**Background**

We are a polar field-service company that builds its own equipment. Before people walk onto a glacier, we want a remote-controlled wheeled rover to scout the route. It carries cameras, picks up small stones, and charges from the sun as well as from our supplies. It must also follow GPS waypoints.

**Goals**

- Run two hours on 12 V, at an average 135 W including any heating.
- Recharge overnight (10 h) from 220 V or a 12 V vehicle. Sunlight need only top it up.
- Drive at 0.4 m/s or more, climb 15° on firm snow, turn on the spot on bare rock, and stay put on the slope with the power off.
- Stop by itself before obstacles and holes.
- Pick up a 0.2 kg stone, 45 mm across, from the ground at least 250 mm ahead of the body.
- Look through at least 300° from 500 mm or more above the ground.

**Constraints**

- Crate space: 1,150 mm long with any arm stretched out, 700 mm wide, 950 mm high.
- No more than 50 kg, so that two people can lift it.
- Ground clearance of at least 50 mm.
- It uses the wheels we stock: pneumatic 4.10/3.50-4, 260 mm in diameter and 85 mm wide, on split steel rims.
- Work at -30 °C in blown snow, with gusts of 25 m/s and sledge jolts of 3 g.
- Battery ventilation to EN 62485-2.
- Two rovers a year, with materials and bought parts near US$5,000 each.
- We are a small prototype workshop with two fitters. There is no money for moulds or dies, and repairs in the field are done with hand tools.

The designer's answer:

## What the glacier asks of the wheels

I size the drive at the full 50 kg, or 123 N a wheel. A 15° slope with a rolling resistance of 0.2 takes 490 × (0.26 + 0.19) = 221 N, or 7.2 N m at each of four wheels of 130 mm radius. Two driven wheels would need twice that, so all four are driven.

Steered wheels would need pivots and rods that ice up. Skid steering needs none, but it must drag the tyres sideways. With a 400 mm wheelbase, a 510 mm track and a friction of 0.7, that is 0.7 × 123 × 200/255 × 0.13 = 8.8 N m a wheel. At the planned 37 kg it is 6.5 N m.

A 12 V worm gearmotor with 8 N m rated and 15 N m peak covers both cases. At 35 rpm it gives 0.48 m/s. The worm locks itself with the power off, which saves four brakes.

## Keeping the wheel's weight off the gearbox

Even with the motor against the side wall, a wheel straight on the gearbox shaft would hang 62 mm from the motor's face. With the whole 490 N on one wheel that is 30 N m of bending, which I won't put on the bearings of a small gearbox. Each wheel therefore has its own stub shaft in a turned aluminium cartridge, with a 6003 bearing outside and a floating 6903 inside. A jaw coupling, rated at 21 N m, passes torque only.

The stainless shaft is most stressed where its 16 mm seat begins, 46 mm from the wheel's middle: 22.5 N m / 402 mm³ = 56 MPa. Turning on the spot adds a side force at the tyre's radius, but with the usual 123 N on the wheel the two make only 17 N m there. Doubled for the notch, the 56 MPa become 112, against about 190 MPa at which 303 yields.

The cartridge and motor must be in line. Both sit in a 4 mm bracket that is laser-cut and bent to a U, and its two pilots are bored in one clamping afterwards. The cartridge's flange bolts to the side wall through wide holes, so the bracket alone centres it.

## A body without welding or moulds

A welded frame has to be straightened, and can't be repaired with hand tools. A one-piece folded box leaves poor access. I use twelve sawn 40 × 40 × 3 angles in 6063, joined by eight printed PETG corner caps. Eight printed clips tie in the uprights and cross members. A bent piece can be unscrewed and replaced with hand tools.

The 5052 walls and decks are 2 mm and the floor is 3 mm, all laser-cut. At two rovers a year, laser-cutting, sawing and printing suit the cost aim, since they need no moulds or dies.

The deck is in three sections on one foam gasket. Clinched spacers stop each screw when the 1.5 mm foam is squeezed to 1 mm.

## Two hours at -30 °C

135 W for two hours is 270 Wh, or 22.5 Ah at 12 V. Two 18 Ah AGM blocks in parallel give 36 Ah nominal and weigh 10.2 kg. Lithium iron phosphate would be much lighter, but it costs more and must not be charged below freezing if the heater fails. The cost aim settles it for AGM.

The blocks stand low between the axles in a box of 10 mm closed-cell foam. It loses about 0.8 W/K, so 30 K takes 24 W, and a 30 W mat lies between the blocks. On a mains or vehicle charger, a relay feeds the mat from the charger and not from the pack.

Two ducts air the box. In one wall the standard wants them 2 m apart, and the rear wall would give 128 mm. So the inlet goes through the front wall, to the right of the arm, and the outlet through the rear wall. Each has a 22 mm bore behind a screen that is 65 % open: 380 × 0.65 = 247 mm², against the 240 mm² required.

## An arm that reaches the ground

The arm swings on a vertical axis 41 mm ahead of the wall. It reaches out 90 mm and drops to a lift pivot 170 mm above the ground, so a short 156 mm forearm is enough. With the forearm 45° down, the fingertips touch the ground about 300 mm ahead of the wall. An arm from the deck, 358 mm up, would have to be about 470 mm long, and the stone would load its servo twice as much.

With the stone 228 mm from the lift axis, the load is 0.45 N m. Forearm and hand add about as much, against 3 N m rated. At the wrist the stone makes 0.14 N m against 1.5. The swing carries no weight on level ground. On 15° it needs about 0.4 N m against 2.5.

The swing spindle runs in two 6801 bearings, so the servo bears no bending. Each lower joint has a servo on one side and a ball bearing on the other.

One micro servo turns both fingers through gear teeth. Its 0.45 N m, shared between them at 32 mm, gives 7 N each. At a friction of 0.3 they hold 4.2 N, against the stone's 2 N. The brackets are printed PETG. The fingers are sintered PA12, which holds the small teeth.

A 3 mm plate behind the front wall spreads the arm's load.

## Eyes, radio and sun above the deck

A gantry of 20 × 20 slotted profile hangs a bought pan-tilt camera ahead of its crossbar, with the lens 572 mm up. A central mast would stand where the front electronics box goes. A small fixed camera sits on top, at 806 mm.

Computer, router and radio receiver go in bought plastic boxes on the deck, because aluminium blocks radio.

The 10 W panel tilts 30° either way on two clamped hinges. A 25 m/s gust puts about 45 N on it, or 2.2 N m at a quarter of its width. Each hinge is squeezed by 670 N from disc springs, which keep the clamp through cold and creep. At a friction of 0.2, on two faces at 13 mm, that is 3.5 N m each.

Two level rangers and an upright one watch for obstacles ahead, and two level ones behind. A sixth looks 35° down for holes.

## Wiring that lifts out

Control board, chargers, regulators and drivers lie face up on two flanged plates under the front and rear decks. With one deck off, every screw of its plate is reached from above. Looms leave over the plates' inner edges and run through four printed saddles along the walls. The arm's leads hang in loops long enough for each joint.

Some sockets on the control board are alike, and a swap there mixes signals or could start the wrong wheel. Each plug that has a twin is therefore keyed by two spare poles, blocked in a pattern of its own, and each lead is tried at commissioning.

A latching stop button opens a contactor that feeds the motors and servos. The fuses in the fuse block are changed from outside, through the rear wall.

## Building order

The lower frame and floor come first, then the loose motor brackets, the tray and the foam walls. The upper frame and outer walls follow. Each cartridge then slides in and is tightened before its bracket. The front duct follows from outside, since it covers two bracket screws, and goes through its nut, which is held behind the wall. Batteries, cross members and electronics plates go in from above. Sensors go on both end walls and the arm on the front one, and the decks close the body. Boxes, gantry, panel and wheels come last.

## Check against the brief

- **Size:** met, at about 1,030 mm with the arm straight, 595 mm wide and 822 mm high.
- **Mass:** planned at 37 kg, to be weighed. Some 42 kg is possible and still meets the limit, with 8 kg left for larger blocks, chains and the other additions below.
- **Clearance:** met, 61 mm under the lowest screw heads.
- **Speed:** met by rating, 0.48 m/s.
- **Slope and turning:** torque is met. Turning at the full 50 kg draws on the motor's peak rating. Grip on snow is to be tested, but the climb needs 221/473 = 0.47, and bare rubber on packed snow gives some 0.2 to 0.4. Chains or studs, and room for them beside the body, must be worked out.
- **Holding with power off:** the worms lock, but the tyres also need a grip of tan 15° = 0.27; to be tested on the slope, with the chains or studs.
- **Two hours at 135 W:** to be tested, since AGM blocks that are cold and emptied in two hours give well under 36 Ah. At some 75 % for the rate and 85 % for the cold, 23 Ah are left against 22.5, with nothing for ageing. Larger blocks, with a tray, box and wider ducts to suit, are therefore to be designed before release. Long climbs draw more than 135 W.
- **Charging:** mains leaves 7 - 2.1 = 4.9 A beside the heater, or about 5 h. A vehicle leaves 2.9 A, or about 8 h. The slow end of the charge is to be tested; if it takes the vehicle past 10 h, a stronger DC charger is needed. The sun gives 0.6 A, a top-up only.
- **Stone:** reach and torque are met, and the fingers open to 54 mm. The hold on real stones is to be tested.
- **View:** met with the panel level: 350° from 572 mm, less about 15° behind the two posts. The tilted panel can hide some 50° to the rear, which leaves a little under 300°. So the panel must lie level while scouting and tilt only at halts.
- **Stopping:** missed as drawn, and to be tested once the rangers are added. The hole ranger looks along the middle only, so it can miss a hole under one wheel, and none looks for holes behind. A ranger looking down at a slant, for holes and rocks in the tyre's path, must be added ahead of each front wheel and behind each rear one, with four more sockets. The end walls stop 38 mm inside the tyres, so brackets that reach out have to be worked out.
- **Remote control and waypoints:** radio and GPS receivers are fitted; the software is still to be written and tested.
- **Stock wheels:** met, on four bolts each.
- **Field repairs:** met for screwed pieces. Pressed bearings and clinch nuts need the workshop. The field kit holds spare cartridges and arm joints with bearings fitted, and loose nuts with wide washers and longer screws.
- **Cold, snow, gusts and jolts:** to be tested. Of the electric parts, only gearmotors and rangers are specified for such cold. The makers must confirm the others, or they must be replaced or warmed.
- **Ventilation:** the area is met with clean screens, with little to spare. The standard's placing is met, with the ducts in opposite walls. The exchange of air is to be tested, also with snow on the screens. The standard also bars sparking parts within 28.8 × ∛8 × ∛36 = 190 mm of the blocks, measured along the air's path. The mat's thermostat stands at their end, so a gas-tight one has to be specified.
- **Cost:** not costed; a priced parts list must be set against the US$5,000. AGM blocks, stock sections and processes without moulds or dies serve it.

Two more weak spots stay open. The arm has no breakaway and reaches 370 mm ahead of the wall, where the rangers can't yet be trusted to save it. It needs a joint that slips before anything breaks. Switched off without a charger, the batteries get no heat, so after a full run at -30 °C the rover must be on a charger within two hours. Charging a frozen block can burst it, so the chargers and the solar controller must stay locked until the pack has thawed; how the mat is fed meanwhile has to be worked out.

## Crevasses and frozen blocks

Neither the slanted rangers nor the charger lock is in the model that follows. Both hold up its release, as do the other changes named above.

design.py (build123d, millimetres) builds the pieces and their assembly, and ends with product, the parts list, where each made piece names the folder of its shop programs. Its other words: bodies: what moves as one, the first standing still; joins: how the copies of a body hold; joints: a tree, each at 0 in the pose drawn; stops: copies that meet at the end of a range; couples: gears, screws, belts and cables; rolls: how it runs on the floor; cables: drawn only; order: each copy with the way it comes from, and how far; show: about six seconds of the product at work; along: threaded on before the wire is fixed; yearly: how many are made in a year; spec: the ratings, loads, sizes and flows of such a product; drives: what moves each axis; tools: tool points with their payload. Part 1 of 6:

FILE: design.py
"""Antarctic exploration rover: four driven wheels, a servo arm, a camera gantry and a solar panel."""

import math
from functools import cache

from build123d import *


# The front is -y and the robot's left is +x.
UP, DOWN, LEFT, RIGHT, AHEAD, BEHIND = (0, 0, 1), (0, 0, -1), (1, 0, 0), (-1, 0, 0), (0, -1, 0), (0, 1, 0)
CUT, BOTH = Mode.SUBTRACT, (1, -1)

# Holes and fits
CLEAR = {2.2: 2.6, 2.9: 3.3, 3: 3.4, 3.5: 4, 4: 4.5, 5: 5.5, 6: 6.6, 8: 9}  # clearance hole by screw size
PILOT = {2.2: 1.9, 2.9: 2.5, 3.5: 2.9}  # pilot hole by tapping screw size
PITCH = {3: 0.5, 4: 0.7, 5: 0.8, 6: 1, 8: 1.25, 12: 1.75, 16: 1, 20: 1, 22: 1}
PUSH_FIT, LEAD_IN, PRINT_PRESS = 0.3, 0.5, 0.06
CLINCH_HOLE, STANDOFF_HOLE = {3: 4.2, 4: 5.4, 5: 6.4, 6: 8.7}, 4.2  # for clinch nuts by their thread, and for M3 press-in standoffs

# Body
BODY_W, BODY_L, BODY_H, BODY_Z = 390, 630, 290, 67
MID_Z, TOP_Z = BODY_Z + BODY_H / 2, BODY_Z + BODY_H
TUBE, SKIN, SEAM = 20, 2, 0.5
EDGE, RAIL_LEG, RAIL_T = 20, 40, 3  # the frame is angle 40 x 40 x 3, bare along each edge
TOE = SKIN + RAIL_LEG
BAY_Y, BAR_T, BAR_W = 100, 5, 40  # uprights and cross members of flat bar, wider than the panels' notches round the clips
CAP, CAP_LEG, CAP_OUT, CAP_GAP = 53, 33, 3, 0.7
CAP_SCREW, CAP_INSET = 40, 13
CLIP_W, CLIP_HEAD, CLIP_NECK, CLIP_STEM_W, CLIP_STEM = 70, 24, 40, 26, 60
CLIP_SCREW, CLIP_STEM_SCREW, CLIP_WALL_SCREW = 21, 50, 26
WALL_INSET, CORNER_INSET, DECK_INSET = 26, 38, 37  # the corner screws stay on the angle's leg
SIDE_STATIONS, END_STATION = (22, 176, 217), 80
POST_END_STATION, POST_SIDE_STATION, UPRIGHT_STATION = 46, 32, 27
CROSS_STATIONS, CROSS_OFFSET = (-118, 0, 118), 11
FLOOR_T, FLOOR_INSET = 3, 28
FLOOR_Z = BODY_Z + SKIN + RAIL_T + FLOOR_T
GASKET_T, GASKET_GAP, GASKET_HOLE = 1.5, 1, 8  # foam, squeezed by a third
DECK_SPACER = (5.1, 7.1)  # clinched into the deck at each screw: it sets the gasket's gap, and its bore lets the screw float 0.55
BEAD = 2  # of silicone, round each side wall
DECK_Z = TOP_Z + GASKET_GAP
BACKING = (292, 198, 3)  # stiffens the front wall behind the arm
BACKING_SCREWS = [(s * x, z) for s in BOTH for x, z in ((128, 140), (128, 269), (33, 143))]
BACKING_WINDOWS = [(-86, 212, 72, 108)]  # x, z, width, height
LEDGE_Y, LEDGE_SCREW_Z, LEDGE_PITCH = 202, 302, 20
LEDGE, LEDGE_Z, BEND_R = (63, 130, 21), 291, 2  # bent angles that carry the two electronics plates: reach, length, height
SADDLE_X, SADDLE_PITCH = 168, 20  # a cable saddle hangs under each ledge
WALL_CLIP_SCREW = (-35, -42)
SADDLE_FOOT, SADDLE_WALL, LOOM, LOOM_PITCH = (30, 14, 12), 3, (4, 5), 7  # a ring round 4 x 5 leads
HATCH, HATCH_AT, HATCH_PITCH = (96, 44, 3), (-10, 190), 82
HATCH_HOLE, HATCH_GASKET, HATCH_PLUG = (64, 28), (73, 38), 6

# Wheels
AXLE_Y, AXLE_Z, WHEEL_X = 200, 130, 255
TYRE_R, TYRE_W, TREAD, TREAD_PITCHES, GROOVE = 130, 85, 4, 30, 3.5
RIM_T, RIM_PCD, RIM_PHASE, HUB_PILOT = 1.5, 70, 15, 40
RIM_STUD, RIM_NUT_HOLE = 6, 13  # four flush studs close the split rim; the hub covers their nuts
VALVE_D, VALVE_AT, VALVE_ANGLE = 8, (43, 8), 45  # bent valve in the outer rim's dish: radius, height
HUB_X, HUB_NUT_X, HUB_END_X, HUB_D, HUB_FLANGE, HUB_RECESS = 220, 246, 264, 32, (90, 9), 27
HUB_CAP_D, HUB_CAP_T, HUB_CAP_PRY = 36, 4, 1.5  # a blade goes 3 deep under the cap's rim
HUB_CAP_SEAT, HUB_CAP_HOLLOW, CAP_RING, CAP_GROOVE = (30, 7), 23, (27, 2), 2.8  # O-ring 27 x 2, squeezed by a quarter
SHAFT_X, SHAFT_STEP_X, SHAFT_END_X = 115, 139, 264.5
SHAFT_TAIL_D, SHAFT_D, SHAFT_COLLAR_D, SHAFT_SEAT_D, SHAFT_THREAD = 14, 17.01, 20, 16, 12  # bearing seats 17 m5
SHAFT_RELIEF, SLIP = (9.4, 4), 0.03
KEY, KEY_DEPTH, KEY_PLAY, KEY_L, KEY_X, COUPLING_KEY_L = 5, 3, 0.3, 20, 232, 16  # DIN 6885 A 5 x 5
BEARINGS = {"6003": (17, 22.8, 35, 10), "6903": (17, 21.2, 30, 7), "6801": (12, 14.9, 21, 5), "685": (5, 6.9, 11, 5)}  # bore, inner ring, outside, width
WHEEL_BEARING_X = {"6903": 141, "6003": 199}  # clearance C3; the 6003 locates the shaft and the 6903 floats
HOUSING_X, HOUSING_END_X, HOUSING_TUBE, HOUSING_D, HOUSING_FLANGE, HOUSING_BOLT, HOUSING_EAR = 140, 219, 36, 42, 6, 28, 8
HOUSING_PLAY, SEAT_PLAY = 0.05, 0.02  # the tube slides in the bracket, and the outer rings slide in their seats, G6
HOUSING_BOLT_HOLE, HOUSING_WALL_HOLE = 8, 38  # wide, so that the bracket alone centres the housing
CIRCLIP, CIRCLIP_GROOVE = (37, 30, 1.5), 1.6  # DIN 472 35 x 1.5
SEAL, SEAL_PRESS, SLEEVE_D = (35, 7), 0.2, 22  # lip seal 22 x 35 x 7, which runs on a sleeve between bearing and hub
SLEEVE_X = WHEEL_BEARING_X["6003"] + BEARINGS["6003"][3]
BRACKET_X, BRACKET_W, BRACKET_L, BRACKET_H, BRACKET_T, BRACKET_R = 119, 88, 80, 82, 4, 5
BRACKET_SCREWS = [(a * 24, b * 30) for a in BOTH for b in BOTH]
MOTOR_X = BRACKET_X - BRACKET_W / 2
MOTOR_PCD, MOTOR_SHAFT, MOTOR_PILOT, ACCESS_HOLE = 50.8, (14, 32), 22, 7  # wiper motor face, 3 x M6
GEARBOX_D, GEARBOX_T, MOTOR_BOSS, WORM_AT, MOTOR_CAN, ENCODER = 80, 32, 8, (30, -28), (62, 52, 142), (44, 14)
COUPLING_X, COUPLING, COUPLING_SCREW = 112, (40, 50), 16

# Supply and electronics
BATTERY, BATTERY_Y, TERMINAL_AT, TERMINAL_H = (181, 77, 163), 39, (74, 26), 4
TERMINAL_FUSE, TERMINAL_LUG, TAB_T, TAB_NECK = (20, 18, 14), (14, 14, 7), 1.5, 8
TRAY, FOAM_T = (187, 161, 36), 10
TRAY_SCREWS = [(a * 65, b * 55) for a in BOTH for b in BOTH]
BATTERY_Z = FLOOR_Z + SKIN + FOAM_T
BATTERY_TOP = BATTERY_Z + BATTERY[2]
HOLD_DOWN, TIE_X, TIE_L, TIE_TOP = (220, 40, BRACKET_T), 101, 230, 48
BATTERY_BOX, LID_SQUEEZE, HEATER = (224, 170, 203), 1, (170, 150, 1)  # inside; the foam loses 0.8 W/K, so 30 W keep it above 0 C at -30 C
BATTERY_LEAD_D, FOAM_HOLE, PROBE_AT = 5, 8, (30, 268)
DUCT, DUCT_INLET, DUCT_OUTLET = (25, 1.5), (-100, 198), (0, 263)  # in the front and the rear wall, 2.5 cm2 each through their screens; EN 62485-2 asks for 2.4
DUCT_VENT_D, DUCT_VENT_L, DUCT_HOOD, DUCT_MOUTH, DUCT_SCREEN = 32, 14, (40, 17), (26, 12), 0.5
PLATE, PLATE_Y, PLATE_Z = (286, 148, 12), 197, LEDGE_Z + 2 * SKIN  # level under the front and the rear deck, with their long edges turned up
PLATE_SCREW_X, PLATE_PITCH = 137, 100
BOARD_T = 1.6
DRIVER, DRIVER_HOLES, DRIVER_FOOT = (88, 78), (80, 70), 5
DRIVERS_AT = {"Drive plate": ((89, -22), 90), "Supply plate": ((-89, 22), -90)}  # place and turn; each driver stands over its own axle
CONTROL, CONTROL_R, CONTROL_HOLES, CONTROL_HOLE, CONTROL_AT, STANDOFF = (130, 112), 3, (120, 102), 3.2, (-62, 0), 10
CONTROL_ROWS = {  # sockets of the control board by row, with their x; twins are keyed apart by two blocked poles
    49: {"encoder 3": -42, "encoder 4": -26, "encoder 1": -10, "encoder 2": 6, "computer": 21, "radio": 34, "stop": 47},
    36: {"driver 2": -48, "driver 1": -29, "guard": -11, "GPS": 8, "air": 27, "coil": 47},
    -8: {"ranger 1": 11, "ranger 2": 24, "ranger 3": 37, "ranger 4": 50},
    -21: {"swing": -4, "lift": 12, "wrist": 28, "grip": 44},
    -47: {"logic": -46, "servo supply": -30, "ranger 5": 24, "ranger 6": 37}}
EAR_T, EAR_OUT = 2, 6
PLATE_UNITS = {  # size, place and turn on each plate, whose y points to the middle of the robot
    "Drive plate": {"Servo regulator": ((50, 36, 22), (26, -28), 90), "Logic regulator": ((34, 32, 18), (36, 48), 0),
                    "Camera regulator": ((34, 32, 18), (98, 48), 0)},
    "Supply plate": {"Mains charger": ((160, 64, 33), (36, -36), 0), "Solar controller": ((62, 48, 24), (87, 42), 0), "DC charger": ((62, 48, 24), (0, 42), 0),
                     "Heater relay": ((26, 18, 26), (40, 7), 0), "Battery guard": ((44, 40, 24), (-95, -46), 0)}}
PANEL_HOLE, DC_HOLE, PANEL_UNIT_L = 22, 16, 34  # 22 mm panel mounting, IEC 60947-5-1
REAR_UNITS = {"Stop button": (-52, 272), "Main switch": (-112, 265), "Mains inlet": (-112, 205), "DC inlet": (-112, 160)}  # x, z
INLETS, INLET_L = {"Mains inlet": (PANEL_HOLE, 20), "DC inlet": (DC_HOLE, 12)}, 15  # thread, mouth
CONTACTOR, CONTACTOR_AT = (40, 48, 44), (-55, 215)
FUSE_BOX, FUSE_BOX_AT, FUSE_FLANGE, FUSE_WINDOW, FUSE_LID = (50, 100, 30), (111, 234), (70, 134, 6), (54, 104), 16
FUSE_SCREWS = [(a * 24, b * 60) for a in BOTH for b in BOTH]
EARTH_LUG, LUG_TAB = (18, 5), 1  # reach and barrel of a ring lug, and its tab
EARTH_AT, STUD_D, BODY_VENT_AT, BODY_VENT_D = (-142, 236), 4, (45, 298), 12  # the membrane vent evens out the body's pressure

# Cases on the end walls
CASE_WALL, CASE_EAR_T, CASE_LID = 2.4, 7, 3
LEAD_HOLE, WALL_LEAD, CASE_LEAD = 8, 13, 15.5  # a lead's plug passes the wall before its slit grommet goes in
RANGER_CASE, RANGER_EAR, RANGER_PANE, RANGER_AT = (60, 42, 24), 36, (34, 21), [(s * 83, 123) for s in BOTH]
SLIM_CASE, SLIM_EAR, SLIM_PANE, SLIM_AT = (66, 20, 22), 38, (48, 14), (83, 189)
PANE_T, RANGER_WINDOW = 1.5, 30
RANGER, RANGER_HOOD, RANGER_PITCH, RANGER_DEPTH = (44, 12), (20, 8, 6.2), 37, 8
WEDGE_AT, WEDGE_TILT, WEDGE_FACE, WEDGE_EAR = (0, 126), 35, (-19, 27), 35  # the sloping face's middle: height, distance from the wall
TALL_CASE, TALL_AT, TALL_EAR, TALL_SCREW = (38, 138, 40), (-114, 343), (26, -47), (13, 63)
SMALL_CASE, SMALL_AT, SMALL_EAR, SMALL_SCREW = (28, 60, 24), (95, 273), (21, 0), (10, 26)
GPS_BOARD, GPS_AT, GPS_PATCH, GPS_RAIL = (32, 33.3), 48, (25, 6), 2.5  # level, above the deck
AIR_BOARD, AIR_AT, AIR_BOSS = (16, 26), 6, 8
AIR_SLOT, AIR_SLOT_ZS, AIR_OUTLET_Y = (10, 2.5), (7, 12, 17), 16  # in the underside and in the side toward the arm
GROMMET_WALL, GROMMET_HEAD, GROMMET_LIP = 1.2, (2, 1.5), 0.8
SLEEVE_AT, BUSH = (-42, 301), (12, 17, 4)  # cable bush: hole, head, head height
ARM_SLEEVE_D, BLUE_LEAD_D = 8, 5

# Arm
SWING_Y, SWING_POSE, LIFT_POSE, WRIST_POSE = -356, 18, 19, -9
CRANK_L, LIFT_Z, FOREARM = 90, 170, 156
SERVO, SERVO_TAIL, SERVO_NOSE, SERVO_EAR, SERVO_BELOW, SERVO_TOP = (40, 20), 30, 10, 3, 30.5, 10  # standard servo case
SERVO_HOLES = [(x, s * 5) for x in (-34, 14) for s in BOTH]
SPLINE_D, SPLINE_TEETH, SPLINE_TOP = 6, 25, 15
SERVO_BOOT = (4.4, 3, -27)  # where the lead leaves the nose: diameter, length, height
HORN_D, HORN_T, HORN_HUB, HORN_PITCH, HORN_GAP, HORN_PILOT = 20, 2.5, 8, 14, 2, (6, 1)
BASE, BASE_Z, BASE_WALL, BASE_SERVO_Z = (52, 64, 71), 161, 3, 216
BASE_EAR_X, BASE_EAR_T, BASE_SCREW_Z, HEAD_SCREW_Z, BASE_LEAD = 35, 6, 206, 249, (-14, 176)
HEAD, HEAD_BOSS, HEAD_SCREW, HEAD_FOOT = (56, 68, 44), (27, 8), (21.5, -18.5), 8
HEAD_Z = BASE_Z + BASE[2]
SERVO_BLOCK, SERVO_PLAY, HORN_ROOM = 32, 0.6, 23  # the swing servo hangs under the head
SWING_BEARING_Z = (246, HEAD_Z + HEAD[2] + HEAD_BOSS[1] - BEARINGS["6801"][3])
SPINDLE_Z, SPINDLE_TOP, SPINDLE_FLANGE = BASE_SERVO_Z + SERVO_TOP + HORN_GAP + 2 * HORN_T, 307, 5
SPINDLE_NECK, SPINDLE_FLATS, SPINDLE_FLAT_L, SPACER, SWING_FLOAT = 10, 9, 19, (12.2, 14.5), 0.4
CRANK_Z, CRANK_H, CRANK_HUB, CRANK_WEB, CRANK_DROP = 285, 32, 24, 14, 3
CRANK_LUG, CRANK_SLIT, CRANK_CLAMP = 21, (1.5, 20), [(-15, 8), (-15, 19)]  # the slit hub is drawn onto the spindle's flats
SOCKET, SOCKET_R, SOCKET_END, TUBE_SCREW = 30, 6, 6, 15
TUBE_WALL = 4  # of the arm's and the stand's tubes, which are tapped
FORK_R, FORK_L, FORK_SLOT, FORK_SLOT_L, FORK_SEAT, FORK_BOSS = 19, 78, 16, 44, 48, (20, 3)
TONGUE_T, TONGUE_R, LINK_L, LINK_SEAT, LINK_NECK = 14, 15, 66, 42, 29
DROP_TUBE_L, FOREARM_TUBE_L = CRANK_Z + CRANK_H - SOCKET_END - LIFT_Z - FORK_SEAT, FOREARM - FORK_SEAT - LINK_SEAT
FORK_TIE_X, FORK_TIE, FORK_EYE, FORK_EYE_D = -42.5, (2.5, 0.8), (-23.5, -13), 6
PIVOT_L, INSERT_FLANGE = BEARINGS["685"][3], (7, 1)  # the pivot screw clamps the inner ring on the insert's flange
INSERT_HOLE, INSERT_KNURL, INSERT_L = 5.6, 6.3, 6
HAND_R, HAND_L, HAND_W, HAND_NECK, HAND_FACE, HAND_BOTTOM = 17, 49, 27, 21, -6, -20  # a square nose round the finger servo
HAND_SCREWS, HAND_LEAD, HAND_LEAD_SLOT = [(24.5, 3.5), (28.5, 9.5)], (23, -4.5), (4, 9)
MICRO, MICRO_NOSE, MICRO_SPLINE = (23, 12, 21), 5.5, (5, 25, 4.3)  # micro servo in the hand
FINGER_X, FINGER_Z, FINGER_ROOT, FINGER_PIN, FINGER_PIN_L, FINGER_PEG = 39.5, -16.3, 10, 3, 20, 2
FINGER_MODULE, FINGER_TEETH, FINGER_PRESSURE, FINGER_BACKLASH = 1.5, 8, 25, 0.4
FINGER_Y, FINGER_W, FINGER_H, FINGER_RAMP = FINGER_MODULE * FINGER_TEETH / 2, 7.5, 14, (10, 18)
FINGER_ARC = [(0, 0), (16, 15), (39, 15)]
PAD_T, PAD_BACK = 3, 16  # two rubber ribs on each finger cup a stone from above and below
PAD_EDGE = [(18, 7.5), (25, 8.5), (32, 11.5), (39, 9), (43, 9)]  # their notch toes in toward the tips

# Gantry and cameras
SLOT_MOUTH, SLOT_LIP, SLOT_W, SLOT_CORE, PROFILE_BORE, PROFILE_TAP = 6, 1.8, 11, 4, 4.2, 18  # 20 x 20 profile, slot 6
GANTRY_X, GANTRY_Y, GANTRY_Z = BODY_W / 2 - DECK_INSET, -196, 746
FOOT, FOOT_H, FOOT_PITCH, FOOT_GUSSET, FOOT_SCREW_Z = (50, 120, 7), 68, 104, (13, 44), 38
POST_L = GANTRY_Z - TUBE / 2 - DECK_Z - FOOT[2]
DECK_STATIONS = (50, -GANTRY_Y - FOOT_PITCH / 2, -GANTRY_Y + FOOT_PITCH / 2)
CAMERA_X = -13  # the camera hangs off centre, toward the small camera
CAMERA_Y, CAMERA_Z, CAMERA_POSE = -329, 616, -98
RAIL_X, RAIL_L, ANGLE, ANGLE_T = 37, 80, (20, 17), 3
HANGER, HANGER_Y, HANGER_WALL, HANGER_SCREW = (94, 82, 11), -254, (60, 8, 86), 28
CAMERA_BACK, CAMERA_PLATE, CAMERA_SCREWS, PIGTAIL_Z = 108, (56, 8, 24, 100), [(s * 20, z) for s in BOTH for z in (32, 92)], 64
CAMERA_R, CAMERA_SEAM, CAMERA_H, CAMERA_WALL, CAMERA_ARM, CAMERA_NECK = 56.5, 57, 85, 2, (50, 44, 84), 20
AERIAL_ROOT, AERIAL_TIP, AERIAL_D = (30, 77, 56), (130, 83, 146), 12
YOKE_R, YOKE_STRAIGHT, YOKE_ROUND, YOKE_GAP = 51, 35, 56, 70
BALL_Z, BALL_R, HOOD, TRUNNION = -44, 41, (44, 60, 68), 10
DOME_SCREW, DOME_RECESS, CHEEK_COVER, CHEEK_SEAM = (-38, 66), 7, (50, -65), 0.6
FACE, LAMP_D = (50, 58, 2), 8
FACE_LOBES, LOBE_D, MICROPHONE_D, CHIN_COVER = [(-11, -26), (11, -26)], 12, 3, (18, -39)  # the cover's diameter and the height of its centre
BALL_VENT, BALL_VENT_YS, CAMERA_WEB = (2, 8, -22), (-6, 0, 6), 30  # width, length and height of the slots in the ball's back
LAMPS = [(0, 22), (10, 21), (-10, 21), (18, 10), (-18, 10), (18, -11), (-18, -11), (0, -22)]
LEAD_PLUGS = {  # on the camera's pigtail: diameter, where the lead enters, the other end
    "Camera power socket": (11, (108, -165, 646), (80, -166, 626)),
    "Network socket": (20, (128, -165, 644), (118, -165, 596)), "Reset button": (13, (128, -165, 704), (115, -165, 734))}
POWER_PLUG = (9, 34)
STEPPER = (24, 19)
WEBCAM_X, WEBCAM_Y, WEBCAM_Z, WEBCAM_D, WEBCAM_L, WEBCAM_LUG, WEBCAM_PIN = -149, -208, 806, 32, 48, (6, 12), 22
MOUNT_BASE, MOUNT_POST, MOUNT_SLOT, TIE_Z = (42, 20, 4), (20, 18, 33), 21, 598

# Deck boxes
BOX_WALL, BOX_LID, BOX_CORNER, BOX_LIP = 2.5, 19, 8, (3, 8)
FRONT_BOX, FRONT_BOX_AT, FRONT_BOX_SCREWS = (198, 146, 102), (0, -198), [(a * 74, b * 52) for a in BOTH for b in BOTH]
REAR_BOX, REAR_BOX_AT, REAR_BOX_SCREWS = (126, 86, 66), (-31, 21), [(s * 53, 8) for s in BOTH]
FRONT_BOX_LEAD, REAR_BOX_LEAD, BOX_LEAD_D = (0, 52), (45, -16), 20  # an RJ45 plug passes the grommet
LID_BUSH_AT, LID_SWITCH_AT, LID_SWITCH_D, VENT_AT, VENT_D = (-61, 10), (67, -2), 20, (16, 55), 6
GLAND_AT, GLAND_D, GLAND_FLATS, USB_LEAD_D = (-15, 27), 20, 24, 3.5  # M20 with a slit insert, which a USB plug passes
BOX_CLIP_SCREWS = [(-1, -19, 61), (-1, 12, 46), (1, 34, 46)]  # side, y, z
BOX_CLIP, BOX_CLIP_DROP = (8, 1.5, 5), 8  # cable clips behind those screws: width, thickness, eye
ROUTER, ROUTER_AT = (90, 60, 24), (10, -12)
RECEIVER, RECEIVER_AT, RECEIVER_PITCH = (34, 24, 14), (-52, 47), 16
COMPUTER, COMPUTER_HOLES, COMPUTER_SHIFT, COMPUTER_BOSS, COMPUTER_OFFSET = (85, 56), (58, 49), (-25.5, 0), 6, 10
PORT_YS, PORT_H, PLUG_BODY = (-18, 0, 18), 15, (16, 15, 14)
PORTS = {"Network plug": (PORT_YS[0], (11.7, 8, 12)), "USB plug": (PORT_YS[2], (12, 4.5, 9))}  # RJ45 and USB-A: y, and the plug's nose

# Solar panel
PANEL, PANEL_Y, PANEL_Z, PANEL_LIP, PANEL_SCREW = (424, 194, 18), 202, 532, 14, 90
JUNCTION_BOX, JUNCTION_X = (56, 44), -56
STAND_X, STAND_TUBE, STAND_SCREW = 103, 22, 14
STAND_FOOT, STAND_FOOT_H, STAND_PITCH = (30, 60, 6), 26, 46
TILT_Z, TILT, STAND_HEAD, STAND_HEAD_L, STAND_SEAT, STAND_SLOT = 492, 30, 40, 57, 28, 12.1
DISC_SPRING, DISCS, DISCS_FREE, DISCS_FITTED = (6.2, 12.5, 0.7), 4, 4, 3.1  # DIN 2093 A 12.5 in series: 670 N on each hinge
LUG_T, LUG_HEEL, LUG_PLATE, LUG_SCREW, PANEL_RAIL = 12, (19, 13), (28, 60, 4), 25, (28, PANEL[1], 4)
STAND_L = TILT_Z - STAND_SEAT - DECK_Z - STAND_FOOT[2]
SOLAR_PLUG_AT, SOLAR_PLUG_L, BOND_BUSH_AT = (116, 254), 8, (-96, 244)
BOND_SCREW = 42  # holds the bonding lead's lug under the left rail

# Standard parts: pan and button heads across, height, and the button's socket; socket heads across, and the socket; lock nuts across flats, height of the hex, whole height; washers' bore, outside, thickness; clinch nuts across, height
PAN_HEAD = {2.2: (4.2, 1.83), 2.9: (5.5, 2.41), 3.5: (6.6, 2.9), 3: (5.6, 2.4), 4: (8, 3.1)}
SOCKET_HEAD = {3: (5.5, 2.5), 4: (7, 3), 5: (8.5, 4), 6: (10, 5), 8: (13, 6)}
BUTTON_HEAD = {4: (7.6, 2.2, 2.5), 5: (9.5, 2.75, 3)}
LOCK_NUT = {3: (5.5, 2.4, 4), 4: (7, 3.2, 5), 6: (10, 5.2, 7), 12: (18, 10.8, 14.4)}
KNURLED_NUT = (12, 7.8, 24, 13.8)  # M6: collar and its height, rim and whole height
WASHER = {4: (4.3, 9, 0.8), 6: (6.4, 12, 1.6), 12: (13, 24, 2.5)}
CLINCH_NUT = {3: (6.3, 1.5), 4: (7.9, 2), 5: (8.7, 2), 6: (11, 4)}


# Features

def slab(xs, ys, zs, mode=Mode.ADD):
    """A block between two values of x, y and z."""
    with Locations([tuple(sum(pair) / 2 for pair in (xs, ys, zs))]):
        Box(*(abs(b - a) for a, b in (xs, ys, zs)), mode=mode)


def rod(d, start, way, length, mode=Mode.ADD):
    with Locations(Plane(start, z_dir=way).location):
        Cylinder(d / 2, length, align=(Align.CENTER, Align.CENTER, Align.MIN), mode=mode)


def bore(d, start, way, length):
    rod(d, start, way, length, CUT)


def holes(d, points, z, depth):
    """Holes down from the level z."""
    with Locations([(x, y, z - depth / 2) for x, y in points]):
        Cylinder(d / 2, depth, mode=CUT)


def pad(width, length, radius, z, height, centre=(0, 0), mode=Mode.ADD, plane=Plane.XY):
    """A rounded rectangle, extruded from the level z."""
    with BuildSketch(plane.offset(z)) as outline:
        with Locations(centre):
            RectangleRounded(width, length, radius)
    extrude(outline.sketch, height, mode=mode)


def prism(points, plane, start, length, mode=Mode.ADD):
    with BuildSketch(plane.offset(start)) as outline:
        Polygon(*points, align=None)
    extrude(outline.sketch, length, dir=plane.z_dir, mode=mode)


def turned(profile, mode=Mode.ADD):
    """A profile of (radius, z), revolved about z."""
    with BuildSketch(Plane.XZ) as outline:
        Polygon(*profile, align=None)
    revolve(outline.sketch, Axis.Z, mode=mode)


def socket_pocket(mouth, depth):
    """The seat of a square tube, with its lead-in; the plane's z points into the piece."""
    pad(TUBE + PUSH_FIT, TUBE + PUSH_FIT, 0.01, 0, depth, mode=CUT, plane=mouth)
    with BuildSketch(mouth) as wide:
        Rectangle(TUBE + PUSH_FIT + 2 * LEAD_IN, TUBE + PUSH_FIT + 2 * LEAD_IN)
    extrude(wide.sketch, LEAD_IN, taper=44, mode=CUT)


def polar(radius, degrees):
    return radius * math.cos(math.radians(degrees)), radius * math.sin(math.radians(degrees))


def corners(width, length, centre=(0, 0)):
    return [(centre[0] + a * width / 2, centre[1] + b * length / 2) for a in BOTH for b in BOTH]


def mirrored(values):
    return [s * v for v in values for s in BOTH]


def span(size, middle=0):
    return middle - size / 2, middle + size / 2


def shifted(points, by):
    return [(x + by[0], y + by[1]) for x, y in points]


def serration(d, teeth):
    return [polar(d / 2 - 0.25 * (k % 2), 180 * k / teeth) for k in range(2 * teeth)]


def ears_of(size, centre=(0, 0)):
    return [(centre[0] + s * (size[0] / 2 + EAR_OUT), centre[1]) for s in BOTH]


# Hole patterns that two pieces share

SIDE_SCREWS = ([(y, s * (BODY_H / 2 - WALL_INSET)) for y in mirrored(SIDE_STATIONS) for s in BOTH]
               + corners(BODY_L - 2 * WALL_INSET, 2 * POST_SIDE_STATION) + corners(2 * BAY_Y, 2 * UPRIGHT_STATION))
CLIP_WALL_STATIONS = mirrored((BAY_Y - CLIP_WALL_SCREW, BAY_Y + CLIP_WALL_SCREW))
SIDE_CORNER_SCREWS = corners(BODY_L - 2 * CORNER_INSET, BODY_H - 2 * CORNER_INSET) + [(y, BODY_H / 2 - CORNER_INSET) for y in CLIP_WALL_STATIONS]
LEDGE_SCREWS = [(y, LEDGE_SCREW_Z - MID_Z) for y in mirrored(span(LEDGE_PITCH, LEDGE_Y))]
HOUSING_NUTS = [(y, AXLE_Z - MID_Z) for y in mirrored(span(2 * HOUSING_BOLT, AXLE_Y))]
END_SCREWS = corners(2 * END_STATION, BODY_H - 2 * WALL_INSET) + corners(BODY_W - 2 * WALL_INSET, 2 * POST_END_STATION)
END_CORNER_SCREWS = corners(BODY_W - 2 * CORNER_INSET, BODY_H - 2 * CORNER_INSET)
RIM_SCREWS = [(s * GANTRY_X, y) for s in BOTH for y in mirrored(DECK_STATIONS)] + corners(2 * END_STATION, BODY_L - 2 * DECK_INSET)
CROSS_SCREWS = [(x, y) for x in CROSS_STATIONS for y in mirrored(span(2 * CROSS_OFFSET, BAY_Y))]
FOOT_SCREWS = corners(2 * GANTRY_X, FOOT_PITCH, (0, GANTRY_Y))
STAND_SCREWS = corners(2 * STAND_X, STAND_PITCH, (0, PANEL_Y))
HATCH_SCREWS = [(x, HATCH_AT[1]) for x in span(HATCH_PITCH, HATCH_AT[0])]
FRONT_BOX_FIXINGS, REAR_BOX_FIXINGS = shifted(FRONT_BOX_SCREWS, FRONT_BOX_AT), shifted(REAR_BOX_SCREWS, REAR_BOX_AT)
ROUTER_FIXINGS = shifted(ears_of(ROUTER, ROUTER_AT), FRONT_BOX_AT)
DRIVE_FIXINGS = [(a * (BRACKET_X + x), b * AXLE_Y + y) for b in (-1, 1) for a in BOTH for x, y in BRACKET_SCREWS]
MOTOR_SCREWS = [polar(MOTOR_PCD / 2, a) for a in (30, 150, 270)]
WHEEL_BOLTS, RIM_NUTS = ([polar(RIM_PCD / 2, RIM_PHASE + turn + 90 * k) for k in range(4)] for turn in (0, 45))
HOUSING_BOLTS = [(s * HOUSING_BOLT, 0) for s in BOTH]
ARM_SCREWS = [(s * BASE_EAR_X, z) for z in (BASE_SCREW_Z, HEAD_SCREW_Z) for s in BOTH]
CASE_SCREWS = ([(x + s * RANGER_EAR, z) for x, z in RANGER_AT for s in BOTH] + [(SLIM_AT[0], SLIM_AT[1] + s * SLIM_EAR) for s in BOTH]
               + [(at[0] + s * ear[0], at[1] + ear[1]) for at, ear in ((TALL_AT, TALL_EAR), (SMALL_AT, SMALL_EAR), (WEDGE_AT, (WEDGE_EAR, 0))) for s in BOTH])
REAR_CASE_SCREWS = CASE_SCREWS[:2 * len(RANGER_AT)]  # two rangers sit on the rear wall as on the front one
TALL_LEAD, SMALL_LEAD = (0, TALL_EAR[1]), (0, -16)
FRONT_LEADS = [*RANGER_AT, SLIM_AT, WEDGE_AT, BASE_LEAD, *shifted([TALL_LEAD], TALL_AT), *shifted([SMALL_LEAD], SMALL_AT)]
DECK_NUTS = FRONT_BOX_FIXINGS + ROUTER_FIXINGS, REAR_BOX_FIXINGS, STAND_SCREWS + HATCH_SCREWS  # in the front, middle and rear deck
COMPUTER_SCREWS = corners(*COMPUTER_HOLES, COMPUTER_SHIFT)
HORN_SCREWS = [polar(HORN_PITCH / 2, 90 * k) for k in range(4)]
TIES = [(s * TIE_X, 0) for s in BOTH]
PLATE_SCREWS = corners(2 * PLATE_SCREW_X, PLATE_PITCH, (0, PLATE_Y - LEDGE_Y))
DECK_SCREWS = RIM_SCREWS + CROSS_SCREWS
DECK_SPANS = (-BODY_L / 2, -BAY_Y - SEAM), span(2 * (BAY_Y - SEAM)), (BAY_Y + SEAM, BODY_L / 2)


# Frame

def end_notches(length):
    """Where a leg is milled away to clear the next rail, as ranges along the rail."""
    return [sorted((s * length / 2, s * (length / 2 - TOE + EDGE - SEAM))) for s in BOTH]


def edge_rail(length, x_holes, y_holes, x_notches=(), y_notches=()):
    """The body's edge is the z axis. Holes are (thread, inset from the edge, station) in the leg along x and in the leg along y."""
    cap_holes = [(4, CAP_INSET, z) for z in mirrored([length / 2 + EDGE - CAP_SCREW])]
    with BuildPart() as rail:
        slab((SKIN, TOE), (SKIN, TOE), span(length))
        slab((SKIN + RAIL_T, TOE), (SKIN + RAIL_T, TOE), span(length), CUT)
        for zs in x_notches:
            slab((EDGE, TOE), (0, EDGE), zs, CUT)
        for zs in y_notches:
            slab((0, EDGE), (EDGE, TOE), zs, CUT)
        for d, inset, z in cap_holes + x_holes:
            bore(d, (inset, SKIN, z), BEHIND, RAIL_T)
        for d, inset, z in cap_holes + y_holes:
            bore(d, (SKIN, inset, z), LEFT, RAIL_T)
    return rail.part


SIDE_RAIL_L, END_RAIL_L, CORNER_POST_L = (size - 2 * EDGE for size in (BODY_L, BODY_W, BODY_H))
CROSS_L, UPRIGHT_L = (size - 2 * (TOE + SEAM) for size in (BODY_W, BODY_H))


@cache
def make_side_rail():
    clips = [(4, CAP_INSET, z) for z in mirrored(span(2 * CLIP_SCREW, BAY_Y))]
    deck = [(4, DECK_INSET, z) for z in mirrored(DECK_STATIONS)]
    wall = [(4, WALL_INSET, z) for z in mirrored(SIDE_STATIONS)] + [(3, CORNER_INSET, z) for z in CLIP_WALL_STATIONS]
    return edge_rail(SIDE_RAIL_L, clips + deck, clips + wall, end_notches(SIDE_RAIL_L), end_notches(SIDE_RAIL_L))


@cache
def make_end_rail():
    wall = [(4, WALL_INSET, z) for z in mirrored([END_STATION])] + [(3, CORNER_INSET, z) for z in mirrored([BODY_W / 2 - CORNER_INSET])]
    return edge_rail(END_RAIL_L, wall, [(4, DECK_INSET, z) for z in mirrored([END_STATION])])


@cache
def make_corner_post():
    side = [(4, WALL_INSET, z) for z in mirrored([POST_SIDE_STATION])] + [(3, CORNER_INSET, z) for z in mirrored([BODY_H / 2 - CORNER_INSET])]
    return edge_rail(CORNER_POST_L, side, [(4, WALL_INSET, z) for z in mirrored([POST_END_STATION])], y_notches=end_notches(CORNER_POST_L))


def flat_bar(length, points):
    """Tapped M4 through at each (y, z)."""
    with BuildPart() as bar:
        Box(BAR_T, BAR_W, length)
        for y, z in points:
            bore(4, (BAR_T / 2, y, z), RIGHT, BAR_T)
    return bar.part


@cache
def make_upright():
    return flat_bar(UPRIGHT_L, [(0, z) for z in mirrored([BODY_H / 2 - CLIP_STEM_SCREW, UPRIGHT_STATION])])


@cache
def make_cross_member():
    return flat_bar(CROSS_L, [(0, z) for z in mirrored([BODY_W / 2 - CLIP_STEM_SCREW])] + [(y, z) for y in span(2 * CROSS_OFFSET) for z in CROSS_STATIONS])


CAP_T = CAP_OUT + SKIN
CAP_HOLES = [(point, way) for u, v in ((CAP_SCREW, CAP_INSET), (CAP_INSET, CAP_SCREW))
             for point, way in (((u, v, -CAP_OUT), DOWN), ((-CAP_OUT, u, v), RIGHT), ((v, -CAP_OUT, u), AHEAD))]
CLIP_HOLES = [(point, way) for y, depth in ((CLIP_SCREW, CAP_INSET), (-CLIP_SCREW, CAP_INSET), (0, CLIP_STEM_SCREW))
              for point, way in (((depth, y, -CAP_OUT), DOWN), ((-CAP_OUT, y, depth), RIGHT))]


@cache
def make_corner_cap():
    """The origin is the body's corner; the three rails stop on the inner block."""
    face = [(-CAP_OUT, -CAP_OUT), (CAP, -CAP_OUT), (CAP, CAP_LEG), (CAP_LEG, CAP_LEG), (CAP_LEG, CAP), (-CAP_OUT, CAP)]
    with BuildPart() as cap:
        for plane in (Plane.XY, Plane.YZ, Plane.ZX):
            prism(face, plane, -CAP_OUT, CAP_T)
        chamfer(cap.edges().filter_by(lambda e: sum(abs(v + CAP_OUT) < 0.01 for v in e.center()) == 2), 1)
        slab((SKIN, EDGE), (SKIN, EDGE), (SKIN, EDGE))
        for point, way in CAP_HOLES:
            bore(CLEAR[4], point, -Vector(way), CAP_T)
    return cap.part


def clip_outline(gap=0):
    """The T of an edge clip as (along the edge, in from the edge)."""
    half = [(CLIP_W / 2 + gap, -CAP_OUT), (CLIP_W / 2 + gap, CLIP_HEAD + gap / 2), (CLIP_STEM_W / 2 + gap, CLIP_NECK + gap / 2),
            (CLIP_STEM_W / 2 + gap, CLIP_STEM + gap)]
    return half + [(-u, v) for u, v in half[::-1]]


@cache
def make_edge_clip():
    """Ties an upright and a cross member to a side rail."""
    with BuildPart() as clip:
        prism([(v, u) for u, v in clip_outline()], Plane.XY, -CAP_OUT, CAP_T)
        prism(clip_outline(), Plane.YZ, -CAP_OUT, CAP_T)
        chamfer(clip.edges().filter_by(Axis.Y).sort_by_distance((-CAP_OUT, 0, -CAP_OUT))[0], 1)
        for point, way in CLIP_HOLES:
            bore(CLEAR[4], point, -Vector(way), CAP_T)
    return clip.part


def skin_outline(length, height, clips, gap=CAP_GAP, margin=EDGE + SEAM):
    """A panel that lies on the rails of one face of the frame, notched round caps and clips."""
    with BuildSketch() as outline:
        Rectangle(length - 2 * margin, height - 2 * margin)
        with Locations(corners(length, height)):
            Rectangle(2 * (CAP + gap), 2 * (CAP_LEG + gap), mode=CUT)
            Rectangle(2 * (CAP_LEG + gap), 2 * (CAP + gap), mode=CUT)
        if clips:
            with Locations([Pos(a * BAY_Y, -b * height / 2) * Rot(0, 0, 90 - 90 * b) for a in BOTH for b in BOTH]):
                Polygon(*clip_outline(2 * gap), align=None, mode=CUT)
    return outline.sketch


def on_wall(points):
    """Heights above the ground, in an end wall's own coordinates."""
    return shifted(points, (0, -MID_Z))


@cache
def make_side_wall():
    with BuildPart() as wall:
        extrude(skin_outline(BODY_L, BODY_H, True), SKIN)
        holes(CLEAR[4], SIDE_SCREWS, SKIN, SKIN)
        holes(CLEAR[3], [*SIDE_CORNER_SCREWS, *LEDGE_SCREWS, WALL_CLIP_SCREW], SKIN, SKIN)
        holes(HOUSING_WALL_HOLE, [(s * AXLE_Y, AXLE_Z - MID_Z) for s in BOTH], SKIN, SKIN)
        holes(CLINCH_HOLE[6], HOUSING_NUTS, SKIN, SKIN)
    return wall.part


@cache
def make_wall_sealant():
    """Runs round a side wall's edge, and fills its notches up to the caps and clips."""
    with BuildPart() as bead:
        extrude(skin_outline(BODY_L, BODY_H, True, 0, EDGE + SEAM - BEAD), SKIN)
        extrude(skin_outline(BODY_L, BODY_H, True), SKIN, mode=CUT)
    return bead.part


def end_wall():
    extrude(skin_outline(BODY_W, BODY_H, False), SKIN)
    holes(CLEAR[4], END_SCREWS, SKIN, SKIN)
    holes(CLEAR[3], END_CORNER_SCREWS, SKIN, SKIN)


@cache
def make_front_wall():
    with BuildPart() as wall:
        end_wall()
        for d, points in ((CLEAR[4], BACKING_SCREWS), (CLEAR[5], ARM_SCREWS), (CLEAR[3], CASE_SCREWS), (WALL_LEAD, FRONT_LEADS), (BUSH[0], [SLEEVE_AT]),
                          (DUCT_VENT_D + PUSH_FIT, [DUCT_INLET])):
            holes(d, on_wall(points), SKIN, SKIN)
    return wall.part


REAR_STUDS = [EARTH_AT, *ears_of(CONTACTOR, CONTACTOR_AT)]


@cache
def make_rear_wall():
    """Drawn as seen from behind."""
    threads = [(INLETS[name][0] if name in INLETS else PANEL_HOLE, centre) for name, centre in REAR_UNITS.items()]
    threads += [(BODY_VENT_D, BODY_VENT_AT), (DUCT_VENT_D, DUCT_OUTLET)]
    with BuildPart() as wall:
        end_wall()
        for d, points in (*((d + PUSH_FIT, [centre]) for d, centre in threads), (STUD_D, REAR_STUDS), (CLEAR[4], shifted(FUSE_SCREWS, FUSE_BOX_AT)),
                          (WALL_LEAD, RANGER_AT), (CLINCH_HOLE[3], REAR_CASE_SCREWS)):
            holes(d, on_wall([(-x, z) for x, z in points]), SKIN, SKIN)
        pad(*FUSE_WINDOW, 4, 0, SKIN, (-FUSE_BOX_AT[0], FUSE_BOX_AT[1] - MID_Z), CUT)
    return wall.part


@cache
def make_backing_plate():
    width, height, t = BACKING
    with BuildPart() as plate:
        pad(width, height, 6, 0, t)
        for x, z, w, h in BACKING_WINDOWS:
            pad(w, h, 8, 0, t, (x, z - MID_Z), CUT)
        pad(BUSH[1], 2 * BUSH[1], 6, 0, t, (SLEEVE_AT[0], height / 2 - 3), CUT)
        for d, points in ((CLINCH_HOLE[4], BACKING_SCREWS), (CLINCH_HOLE[5], ARM_SCREWS), (3, CASE_SCREWS), (WALL_LEAD, FRONT_LEADS)):
            holes(d, on_wall(points), t, t)
    return plate.part


@cache
def make_floor():
    with BuildPart() as floor:
        pad(BODY_W - 2 * FLOOR_INSET, BODY_L - 2 * FLOOR_INSET, 5, 0, FLOOR_T)
        for d, points in ((CLEAR[4], RIM_SCREWS), (CLINCH_HOLE[4], TRAY_SCREWS), (CLINCH_HOLE[5], DRIVE_FIXINGS), (CLINCH_HOLE[6], TIES)):
            holes(d, points, FLOOR_T, FLOOR_T)
    return floor.part


def deck_sheet(ys):
    extrude(skin_outline(BODY_L, BODY_W, True).rotate(Axis.Z, 90), SKIN)
    slab(span(BODY_W), ys, (0, SKIN), Mode.INTERSECT)
    holes(DECK_SPACER[1], DECK_SCREWS, SKIN, SKIN)


@cache
def make_deck_gasket():
    """Lies on rails and cross members, and close against caps and clips, so that it is the floor of every gap between the decks and them."""
    edges = (TOE - BODY_L / 2, *span(BAR_W, -BAY_Y), *span(BAR_W, BAY_Y), BODY_L / 2 - TOE)
    with BuildPart() as gasket:
        extrude(skin_outline(BODY_L, BODY_W, True, 0).rotate(Axis.Z, 90), GASKET_T)
        holes(GASKET_HOLE, DECK_SCREWS, GASKET_T, GASKET_T)
        for a, b in zip(edges[::2], edges[1::2]):
            pad(BODY_W - 2 * (TOE + 1), b - a, 4, 0, GASKET_T, (0, (a + b) / 2), CUT)
    return gasket.part


@cache
def make_front_deck():
    with BuildPart() as deck:
        deck_sheet(DECK_SPANS[0])
        holes(CLINCH_HOLE[4], DECK_NUTS[0], SKIN, SKIN)
        holes(BOX_LEAD_D, shifted([FRONT_BOX_LEAD], FRONT_BOX_AT), SKIN, SKIN)
    return deck.part


@cache
def make_middle_deck():
    with BuildPart() as deck:
        deck_sheet(DECK_SPANS[1])
        holes(CLINCH_HOLE[4], DECK_NUTS[1], SKIN, SKIN)
        holes(BOX_LEAD_D, shifted([REAR_BOX_LEAD], REAR_BOX_AT), SKIN, SKIN)
    return deck.part


@cache
def make_rear_deck():
    with BuildPart() as deck:
        deck_sheet(DECK_SPANS[2])
        holes(CLINCH_HOLE[4], DECK_NUTS[2], SKIN, SKIN)
        holes(BUSH[0], [BOND_BUSH_AT], SKIN, SKIN)
        holes(BUSH[0] + PUSH_FIT, [SOLAR_PLUG_AT], SKIN, SKIN)
        pad(*HATCH_HOLE, 6, 0, SKIN, HATCH_AT, CUT)
    return deck.part


@cache
def make_hatch_cover():
    """Stands on its two ends; the plug stiffens it against the gasket."""
    with BuildPart() as cover:
        pad(*HATCH[:2], 5, 0, HATCH[2])
        chamfer(cover.edges().group_by(Axis.Z)[-1], LEAD_IN)
        slab(span(HATCH_GASKET[0] + 1), span(HATCH[1]), (0, GASKET_GAP), CUT)
        pad(HATCH_HOLE[0] - 1, HATCH_HOLE[1] - 1, 5.5, -HATCH_PLUG, HATCH_PLUG + GASKET_GAP)
        holes(CLEAR[4], [(x, 0) for x in span(HATCH_PITCH)], HATCH[2], HATCH[2])
    return cover.part


@cache
def make_hatch_gasket():
    with BuildPart() as gasket:
        pad(*HATCH_GASKET, 8, 0, GASKET_T)
        pad(*HATCH_HOLE, 6, 0, GASKET_T, mode=CUT)
    return gasket.part


LOOM_SIZE = [n * LOOM_PITCH + 1 for n in LOOM]


@cache
def make_cable_saddle():
    """A ring on a foot; the loom runs through it along x."""
    (length, width, height), (out, across) = SADDLE_FOOT, LOOM_SIZE
    middle = (0, height + out / 2)
    with BuildPart() as saddle:
        slab(span(length), span(width), (0, height))
        pad(across + 2 * SADDLE_WALL, out + 2 * SADDLE_WALL, 2 + SADDLE_WALL, -length / 2, length, middle, plane=Plane.YZ)
        pad(across, out, 2, -length / 2, length, middle, CUT, Plane.YZ)
        holes(PILOT[2.9], [(x, 0) for x in span(SADDLE_PITCH)], 10, 10)
    return saddle.part


# Wheel drive: z of the round pieces points outward along the axle

AXLE_H = AXLE_Z - FLOOR_Z
BRACKET_LEGS = {-1: (MOTOR_PILOT, CLEAR[6]), 1: (HOUSING_TUBE, ACCESS_HOLE)}  # the pilot bore, and the holes on the motor's bolt circle
BRACKET_CORNER, BRACKET_FOOT_HOLE = 10, CLEAR[6]  # wide holes round M5 screws, which go in once the housing has set the bracket


def channel(width, height, t, radius, plane, length):
    """A U of bent sheet that stands on its web."""
    with BuildSketch(plane) as section:
        RectangleRounded(width, 2 * height + 20, radius + t, align=(Align.CENTER, Align.MIN))
        with Locations((0, t)):
            RectangleRounded(width - 2 * t, 2 * height + 20, radius, align=(Align.CENTER, Align.MIN), mode=CUT)
        Rectangle(width, 2 * height, mode=Mode.INTERSECT)
    extrude(section.sketch, length / 2, both=True)


@cache
def make_drive_bracket():
    """The pilots of the motor, in the -x leg, and of the bearing housing, in the +x leg, are bored in line."""
    with BuildPart() as bracket:
        channel(BRACKET_W, BRACKET_H, BRACKET_T, BRACKET_R, Plane.XZ, BRACKET_L)
        fillet(bracket.edges().filter_by(Axis.X).group_by(Axis.Z)[-1], BRACKET_CORNER)
        for side, (pilot, hole) in BRACKET_LEGS.items():
            for d, (y, z) in [(pilot, (0, 0))] + [(hole, p) for p in MOTOR_SCREWS]:
                bore(d, (side * BRACKET_W / 2, y, AXLE_H + z), (-side, 0, 0), BRACKET_T)
        holes(BRACKET_FOOT_HOLE, BRACKET_SCREWS, BRACKET_T, BRACKET_T)
    return bracket.part


FLANGE_X = (BODY_W / 2, BODY_W / 2 + HOUSING_FLANGE)
CIRCLIP_X = (SLEEVE_X, SLEEVE_X + CIRCLIP_GROOVE)

def housing_bore():
    """Both bearings' seats as (radius, distance from the robot's middle), from the inner end outward."""
    small, large = ((BEARINGS[name][2] + SEAT_PLAY) / 2 for name in WHEEL_BEARING_X)
    shoulder, c = WHEEL_BEARING_X["6003"], LEAD_IN
    return [(small, HOUSING_X), (small, shoulder - c), (small + c, shoulder), (large, shoulder), (large, HOUSING_END_X - c), (large + c, HOUSING_END_X)]


def housing_tube():
    r = (HOUSING_TUBE - HOUSING_PLAY) / 2
    return [(r - 1, HOUSING_X), (r, HOUSING_X + 1), (r, FLANGE_X[0])]


def housing_boss():
    return [(HOUSING_D / 2, FLANGE_X[1]), (HOUSING_D / 2, HOUSING_END_X - 1), (HOUSING_D / 2 - 1, HOUSING_END_X)]


def housing_flange():
    with BuildSketch() as flange:
        with BuildLine():
            big, small = HOUSING_D / 2 + 2, HOUSING_EAR
            angle = math.degrees(math.acos((big - small) / HOUSING_BOLT))
            (bx, by), (sx, sy) = polar(big, angle), polar(small, angle)
            for s in BOTH:
                ThreePointArc((bx, s * by), (0, s * big), (-bx, s * by))
                ThreePointArc((s * (HOUSING_BOLT + sx), sy), (s * (HOUSING_BOLT + small), 0), (s * (HOUSING_BOLT + sx), -sy))
                for t in BOTH:
                    Line((s * bx, t * by), (s * (HOUSING_BOLT + sx), t * sy))
        make_face()
    return flange.sketch


@cache
def make_bearing_housing():
    """A cartridge for both bearings of a wheel: the bracket centres its tube, and the side wall carries its flange."""
    with BuildPart() as housing:
        extrude(Pos(0, 0, FLANGE_X[0]) * housing_flange(), HOUSING_FLANGE)
        turned([(0, HOUSING_X), *housing_tube(), *housing_boss(), (0, HOUSING_END_X)])
        turned([(0, HOUSING_X), *housing_bore(), (0, HOUSING_END_X)], CUT)
        holes(CIRCLIP[0], [(0, 0)], CIRCLIP_X[1], CIRCLIP_GROOVE)
        holes(HOUSING_BOLT_HOLE, HOUSING_BOLTS, FLANGE_X[1], HOUSING_FLANGE)
    return housing.part


@cache
def make_circlip():
    outside, inside, t = CIRCLIP
    with BuildPart() as clip:
        turned([(inside / 2, 0), (outside / 2, 0), (outside / 2, t), (inside / 2, t)])
        slab(span(8), (0, outside), (0, t), CUT)
        holes(2, [polar((outside + inside) / 4 - 0.4, 90 + s * 23) for s in BOTH], t, t)
    return clip.part


COLLAR_X = (WHEEL_BEARING_X["6903"] + BEARINGS["6903"][3], WHEEL_BEARING_X["6003"])
KEYWAYS = [(SHAFT_TAIL_D, COUPLING_X + COUPLING_SCREW, COUPLING_KEY_L), (SHAFT_SEAT_D, KEY_X, KEY_L)]  # shaft, middle, length


def shaft_profile():
    """The stub shaft as (radius, distance from the robot's middle), from the coupling to the nut."""
    tail, seat, collar, hub, thread = (SHAFT_TAIL_D - SLIP) / 2, SHAFT_D / 2, SHAFT_COLLAR_D / 2, (SHAFT_SEAT_D - SLIP) / 2, SHAFT_THREAD / 2
    c, neck = LEAD_IN, HUB_NUT_X - 2
    return [(tail - c, SHAFT_X), (tail, SHAFT_X + c), (tail, SHAFT_STEP_X), (seat - c, SHAFT_STEP_X), (seat, SHAFT_STEP_X + 2 * c), (seat, COLLAR_X[0]),
            (collar, COLLAR_X[0]), (collar, COLLAR_X[1]), (seat, COLLAR_X[1]), (seat, SLEEVE_X - 3 * c), (hub, SLEEVE_X - c), (hub, neck - c), (hub - c, neck),
            (SHAFT_RELIEF[0] / 2, neck), (SHAFT_RELIEF[0] / 2, neck + SHAFT_RELIEF[1]), (thread, neck + SHAFT_RELIEF[1]), (thread, SHAFT_END_X - 1.3),
            (thread - 1.3, SHAFT_END_X)]


def key_bed(d, middle):
    return Plane((0, d / 2 - KEY_DEPTH, middle), UP, BEHIND)


def key_top(d):
    return d / 2 - KEY_DEPTH + KEY


def key_shape(plane, length, mode=Mode.ADD):
    with BuildSketch(plane) as outline:
        SlotOverall(length, KEY)
    extrude(outline.sketch, KEY, mode=mode)


@cache
def make_stub_shaft():
    with BuildPart() as shaft:
        turned([(0, SHAFT_X), *shaft_profile(), (0, SHAFT_END_X)])
        for d, middle, length in KEYWAYS:
            key_shape(key_bed(d, middle), length, CUT)
    return shaft.part


def seal_sleeve_profile():
    r, length = SLEEVE_D / 2, HUB_X - SLEEVE_X
    return [(r - LEAD_IN, 0), (r, 2 * LEAD_IN), (r, length - 2 * LEAD_IN), (r - LEAD_IN, length)]


@cache
def make_seal_sleeve():
    """The hub's nut, at 20 N m, clamps hub, sleeve and outer bearing against the shaft's collar."""
    with BuildPart() as sleeve:
        turned([(SHAFT_SEAT_D / 2, 0), *seal_sleeve_profile(), (SHAFT_SEAT_D / 2, HUB_X - SLEEVE_X)])
    return sleeve.part


@cache
def make_key(length):
    with BuildPart() as key:
        key_shape(Plane.XY, length)
    return key.part


HUB_FACE_X, HUB_KEYWAY = WHEEL_X - RIM_T, key_top(SHAFT_SEAT_D) + KEY_PLAY


def hub_outside():
    c, (flange, t), pilot = LEAD_IN, HUB_FLANGE, (HUB_PILOT - 0.2) / 2
    return [(HUB_D / 2 - c, HUB_X), (HUB_D / 2, HUB_X + c), (HUB_D / 2, HUB_FACE_X - t - 6), (HUB_D / 2 + 6, HUB_FACE_X - t), (flange / 2, HUB_FACE_X - t),
            (flange / 2, HUB_FACE_X), (pilot, HUB_FACE_X), (pilot, HUB_END_X - 1), (pilot - 1, HUB_END_X)]


def hub_bore():
    seat, floor = HUB_CAP_SEAT[0] / 2, HUB_END_X - HUB_CAP_SEAT[1]
    return [(SHAFT_SEAT_D / 2, HUB_X), (SHAFT_SEAT_D / 2, HUB_NUT_X), (HUB_RECESS / 2, HUB_NUT_X), (HUB_RECESS / 2, floor), (seat, floor),
            (seat, HUB_END_X - 1.5), (seat + LEAD_IN, HUB_END_X)]


@cache
def make_wheel_hub():
    with BuildPart() as hub:
        turned(hub_outside() + hub_bore()[::-1])
        slab(span(KEY), (0, HUB_KEYWAY), (HUB_X, HUB_NUT_X), CUT)
        holes(8, WHEEL_BOLTS, HUB_FACE_X, HUB_FLANGE[1])
        holes(RIM_NUT_HOLE, RIM_NUTS, HUB_FACE_X, HUB_FLANGE[1])
    return hub.part


CAP_RING_Z = -HUB_CAP_SEAT[1] / 2


def hub_cap_profile():
    """The spigot bottoms in the hub and leaves a square gap under the rim; z = 0 is the hub's end."""
    spigot, end, rim = HUB_CAP_SEAT[0] / 2 - 0.05, -HUB_CAP_SEAT[1], HUB_CAP_D / 2
    return [(spigot - LEAD_IN, end), (spigot, end + LEAD_IN), (spigot, HUB_CAP_PRY), (rim, HUB_CAP_PRY), (rim, HUB_CAP_T - 1), (rim - 5, HUB_CAP_T)]


@cache
def make_hub_cap():
    hollow, groove, (low, high) = HUB_CAP_HOLLOW / 2, CAP_RING[0] / 2, span(CAP_GROOVE, CAP_RING_Z)
    with BuildPart() as cap:
        turned([(0, HUB_CAP_PRY), (hollow, HUB_CAP_PRY), (hollow, -HUB_CAP_SEAT[1]), *hub_cap_profile(), (0, HUB_CAP_T)])
        turned([(groove, low), (HUB_CAP_D, low), (HUB_CAP_D, high), (groove, high)], CUT)
    return cap.part


@cache
def make_cap_ring():
    inside, cord = CAP_RING
    with BuildPart() as ring:
        Torus((inside + cord) / 2, cord / 2)
    return ring.part


def both_sides(half):
    return half + [(r, -z) for r, z in half[::-1]]
